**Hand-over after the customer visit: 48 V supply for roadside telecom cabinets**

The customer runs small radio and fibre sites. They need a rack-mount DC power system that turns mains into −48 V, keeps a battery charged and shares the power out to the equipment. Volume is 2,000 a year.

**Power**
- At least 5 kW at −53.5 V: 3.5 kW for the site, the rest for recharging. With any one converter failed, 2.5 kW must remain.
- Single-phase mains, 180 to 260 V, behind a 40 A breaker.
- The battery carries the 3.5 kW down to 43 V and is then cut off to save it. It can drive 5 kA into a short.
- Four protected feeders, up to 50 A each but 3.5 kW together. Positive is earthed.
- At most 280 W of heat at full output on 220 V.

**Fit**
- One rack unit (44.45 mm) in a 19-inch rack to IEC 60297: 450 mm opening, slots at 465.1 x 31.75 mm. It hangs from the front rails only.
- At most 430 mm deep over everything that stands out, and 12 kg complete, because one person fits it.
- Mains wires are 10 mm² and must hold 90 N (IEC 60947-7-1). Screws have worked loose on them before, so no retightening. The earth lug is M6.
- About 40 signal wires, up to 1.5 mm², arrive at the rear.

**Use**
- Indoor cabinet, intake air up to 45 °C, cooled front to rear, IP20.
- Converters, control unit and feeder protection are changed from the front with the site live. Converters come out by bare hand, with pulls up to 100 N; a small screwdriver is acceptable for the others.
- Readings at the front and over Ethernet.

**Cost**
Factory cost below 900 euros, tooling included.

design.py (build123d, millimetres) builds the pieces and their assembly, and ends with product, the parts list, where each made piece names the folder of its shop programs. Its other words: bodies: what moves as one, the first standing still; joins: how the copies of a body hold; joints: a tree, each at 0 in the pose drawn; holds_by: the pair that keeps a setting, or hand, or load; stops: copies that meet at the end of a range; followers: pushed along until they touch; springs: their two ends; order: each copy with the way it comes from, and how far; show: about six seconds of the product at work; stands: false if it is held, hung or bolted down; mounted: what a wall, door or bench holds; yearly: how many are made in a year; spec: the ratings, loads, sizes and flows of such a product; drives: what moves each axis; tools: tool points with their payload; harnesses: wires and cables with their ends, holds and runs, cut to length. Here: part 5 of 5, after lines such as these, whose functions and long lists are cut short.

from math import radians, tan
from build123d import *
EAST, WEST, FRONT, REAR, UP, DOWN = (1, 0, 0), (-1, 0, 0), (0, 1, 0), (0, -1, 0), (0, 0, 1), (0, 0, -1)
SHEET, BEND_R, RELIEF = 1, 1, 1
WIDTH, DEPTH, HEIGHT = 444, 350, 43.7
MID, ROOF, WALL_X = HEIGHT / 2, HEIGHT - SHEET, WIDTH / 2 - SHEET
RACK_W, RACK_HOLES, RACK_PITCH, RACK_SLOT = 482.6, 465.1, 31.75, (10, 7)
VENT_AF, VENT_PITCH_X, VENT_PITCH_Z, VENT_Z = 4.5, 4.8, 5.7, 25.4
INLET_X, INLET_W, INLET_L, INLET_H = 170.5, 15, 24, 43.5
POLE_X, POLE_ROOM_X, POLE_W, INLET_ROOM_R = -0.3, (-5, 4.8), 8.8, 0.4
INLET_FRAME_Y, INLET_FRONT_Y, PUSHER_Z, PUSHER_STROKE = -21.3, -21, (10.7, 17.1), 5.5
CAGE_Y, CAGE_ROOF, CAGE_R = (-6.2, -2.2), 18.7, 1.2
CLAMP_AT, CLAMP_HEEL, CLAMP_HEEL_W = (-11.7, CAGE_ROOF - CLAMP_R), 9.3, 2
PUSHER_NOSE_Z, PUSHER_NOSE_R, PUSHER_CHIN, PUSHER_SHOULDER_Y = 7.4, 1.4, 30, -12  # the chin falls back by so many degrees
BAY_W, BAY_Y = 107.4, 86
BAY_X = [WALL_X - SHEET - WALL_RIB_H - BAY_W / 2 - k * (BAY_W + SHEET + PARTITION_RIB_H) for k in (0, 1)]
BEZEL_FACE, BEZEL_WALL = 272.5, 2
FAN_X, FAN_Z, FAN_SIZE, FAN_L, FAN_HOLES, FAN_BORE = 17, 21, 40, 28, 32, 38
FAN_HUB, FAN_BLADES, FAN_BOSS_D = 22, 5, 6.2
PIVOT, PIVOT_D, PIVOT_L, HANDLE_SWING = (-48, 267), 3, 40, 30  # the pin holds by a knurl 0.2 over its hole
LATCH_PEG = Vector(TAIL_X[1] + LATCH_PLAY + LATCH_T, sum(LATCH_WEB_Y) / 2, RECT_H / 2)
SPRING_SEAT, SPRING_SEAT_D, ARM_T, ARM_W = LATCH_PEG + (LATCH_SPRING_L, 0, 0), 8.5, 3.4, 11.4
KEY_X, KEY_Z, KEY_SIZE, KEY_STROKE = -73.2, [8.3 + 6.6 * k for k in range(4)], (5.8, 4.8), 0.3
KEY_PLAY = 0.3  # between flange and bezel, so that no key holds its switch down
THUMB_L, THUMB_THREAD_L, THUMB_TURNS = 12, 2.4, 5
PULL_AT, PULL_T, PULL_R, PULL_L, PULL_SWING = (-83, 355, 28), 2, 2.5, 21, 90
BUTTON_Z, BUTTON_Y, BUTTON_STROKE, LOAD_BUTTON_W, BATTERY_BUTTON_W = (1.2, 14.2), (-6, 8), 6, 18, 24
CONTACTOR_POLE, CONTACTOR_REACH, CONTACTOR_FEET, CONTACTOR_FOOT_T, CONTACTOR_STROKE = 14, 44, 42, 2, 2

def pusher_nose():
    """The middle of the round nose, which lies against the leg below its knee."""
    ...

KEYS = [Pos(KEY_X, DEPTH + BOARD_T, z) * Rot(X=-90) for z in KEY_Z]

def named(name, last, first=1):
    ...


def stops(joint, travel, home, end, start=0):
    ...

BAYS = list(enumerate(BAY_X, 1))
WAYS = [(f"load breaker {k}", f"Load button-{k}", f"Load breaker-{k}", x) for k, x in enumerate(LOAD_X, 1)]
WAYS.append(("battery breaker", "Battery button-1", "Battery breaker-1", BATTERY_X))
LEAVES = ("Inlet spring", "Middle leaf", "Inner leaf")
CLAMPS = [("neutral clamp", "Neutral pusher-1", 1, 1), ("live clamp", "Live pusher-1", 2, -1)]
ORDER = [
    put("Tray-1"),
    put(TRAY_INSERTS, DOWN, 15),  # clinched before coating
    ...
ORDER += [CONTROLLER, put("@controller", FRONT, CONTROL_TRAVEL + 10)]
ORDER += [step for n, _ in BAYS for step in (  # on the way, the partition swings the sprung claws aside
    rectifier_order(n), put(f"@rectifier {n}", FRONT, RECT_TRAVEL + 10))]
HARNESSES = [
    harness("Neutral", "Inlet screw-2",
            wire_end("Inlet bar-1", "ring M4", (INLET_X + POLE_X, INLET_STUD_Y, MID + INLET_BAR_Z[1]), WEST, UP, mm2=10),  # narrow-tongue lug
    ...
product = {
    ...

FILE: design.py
    "stops": [
        *({"joint": f"rectifier {n}", "at": 0, "between": [f"Rectifier case-{n}", "Tray-1"]} for n, _ in BAYS),
        *(stop for n, _ in BAYS for stop in stops(f"handle {n}", HANDLE_SWING, [f"Handle-{n}", f"Rectifier bezel-{n}"], [f"Handle-{n}", f"Rectifier case-{n}"])),
        {"joint": "controller", "at": 0, "between": ["Controller bezel-1", "Channel-1"]},
        *stops("controller pull", PULL_SWING, *2 * [["Controller pull-1", "Controller bezel-1"]]),
        *(stop for k in range(1, len(KEYS) + 1)
          for stop in stops(f"key {k}", KEY_STROKE, [f"Key-{k}", "Controller bezel-1"], [f"Key plunger-{k}", f"Key switch-{k}"], -KEY_PLAY)),
        *({"joint": name, "at": BUTTON_STROKE, "between": [button, case]} for name, button, case, _ in WAYS),
        *(stop for name, pusher, _, _ in CLAMPS for stop in stops(name, PUSHER_STROKE, *2 * [[pusher, "Inlet housing-1"]])),
        *stops("contactor", CONTACTOR_STROKE, *2 * [["Contactor armature-1", "Contactor-1"]]),
    ],
    "followers": [{"joint": f"latch {n}", "between": [f"Latch-{n}", f"Handle-{n}"], "toward": -1} for n, _ in BAYS],
    "springs": [
        *({"copy": f"Latch spring-{n}", "from": [f"rectifier {n}", tuple(SPRING_SEAT + (x, BAY_Y, SHEET))],
           "to": [f"latch {n}", tuple(LATCH_PEG + (x, BAY_Y, SHEET))]} for n, x in BAYS),
        *({"copy": f"{leaf}-{k}", "from": ["subrack", (INLET_X + POLE_X, CLAMP_AT[0] + CLAMP_HEEL, MID + s * CAGE_ROOF)],
           "to": [name, (INLET_X + POLE_X, pusher_nose().X + PUSHER_NOSE_R, MID + s * PUSHER_NOSE_Z)]}
          for name, _, k, s in CLAMPS for leaf in LEAVES),
    ],
    "drives": [
        *({"joint": f"fan {n}", "by": [f"Fan frame-{n}", f"Fan rotor-{n}"], "rated": 0.003, "peak": 0.006, "speed": 90000, "brake": False} for n, _ in BAYS),
        {"joint": "contactor", "by": ["Contactor-1", "Contactor armature-1"], "rated": 15, "peak": 25, "speed": 100, "brake": False},
    ],
    "harnesses": HARNESSES,
    "order": ORDER,
    "show": [
        {"light": True, "seconds": 0.3},
        {"move": {"battery breaker": BUTTON_STROKE, "contactor": CONTACTOR_STROKE, "fan 1": 720, "fan 2": 720}, "seconds": 1},
        {"move": {**{name: BUTTON_STROKE for name, *_ in WAYS}, "fan 1": 2160, "fan 2": 2160}, "seconds": 1, "steady": True},
        {"move": {"handle 2": HANDLE_SWING, "captive screw": 360 * THUMB_TURNS, "controller pull": PULL_SWING, "fan 1": 3600}, "seconds": 1},
        {"move": {"rectifier 2": 200, "controller": 140, "fan 1": 5760}, "seconds": 1.5},
        {"move": {"rectifier 2": 0, "controller": 0, "fan 1": 7920}, "seconds": 1.5},
        {"move": {"handle 2": 0, "captive screw": 0, "controller pull": 0, "fan 1": 8640, "fan 2": 2880}, "seconds": 0.5},
    ],
    "stands": False,
    "mounted": named("Rack ear", 2),
    "spec": {
        "size": [RACK_W, None, HEIGHT],
        "grams": 10000,
        "volts": 220, "amps": 28, "hz": 50, "watts": 6000, "watts_lost": 250, "ka": 6, "ip": 20, "cooling": "forced air",
        "mates": [["Rack ear-1", "rack 19"], ["Earth stud-1", "stud M6"], ["Transformer core-1", "ETD core 44"], ["Bobbin-1", "ETD bobbin 44"]],
        "flows": [{"of": "air", "in": (x + FAN_X + FAN_HUB / 2, BAY_Y + BEZEL_FACE - 2 * BEZEL_WALL, SHEET + FAN_Z), "out": (x - 30, 3 * SHEET, VENT_Z)}
                  for x in BAY_X],
        "loads": [{"joint": "handle 1", "newtons": 100}, {"joint": "controller pull", "newtons": 30},
                  {"on": "Inlet housing-1", "newtons": 90, "way": REAR}],  # IEC 60947-7-1, pull on a 10 mm2 conductor
        "swap": {"pull": FRONT, "grip": "Handle-1", "release": "handle 1", "live": True, "tools": False},
    },
}
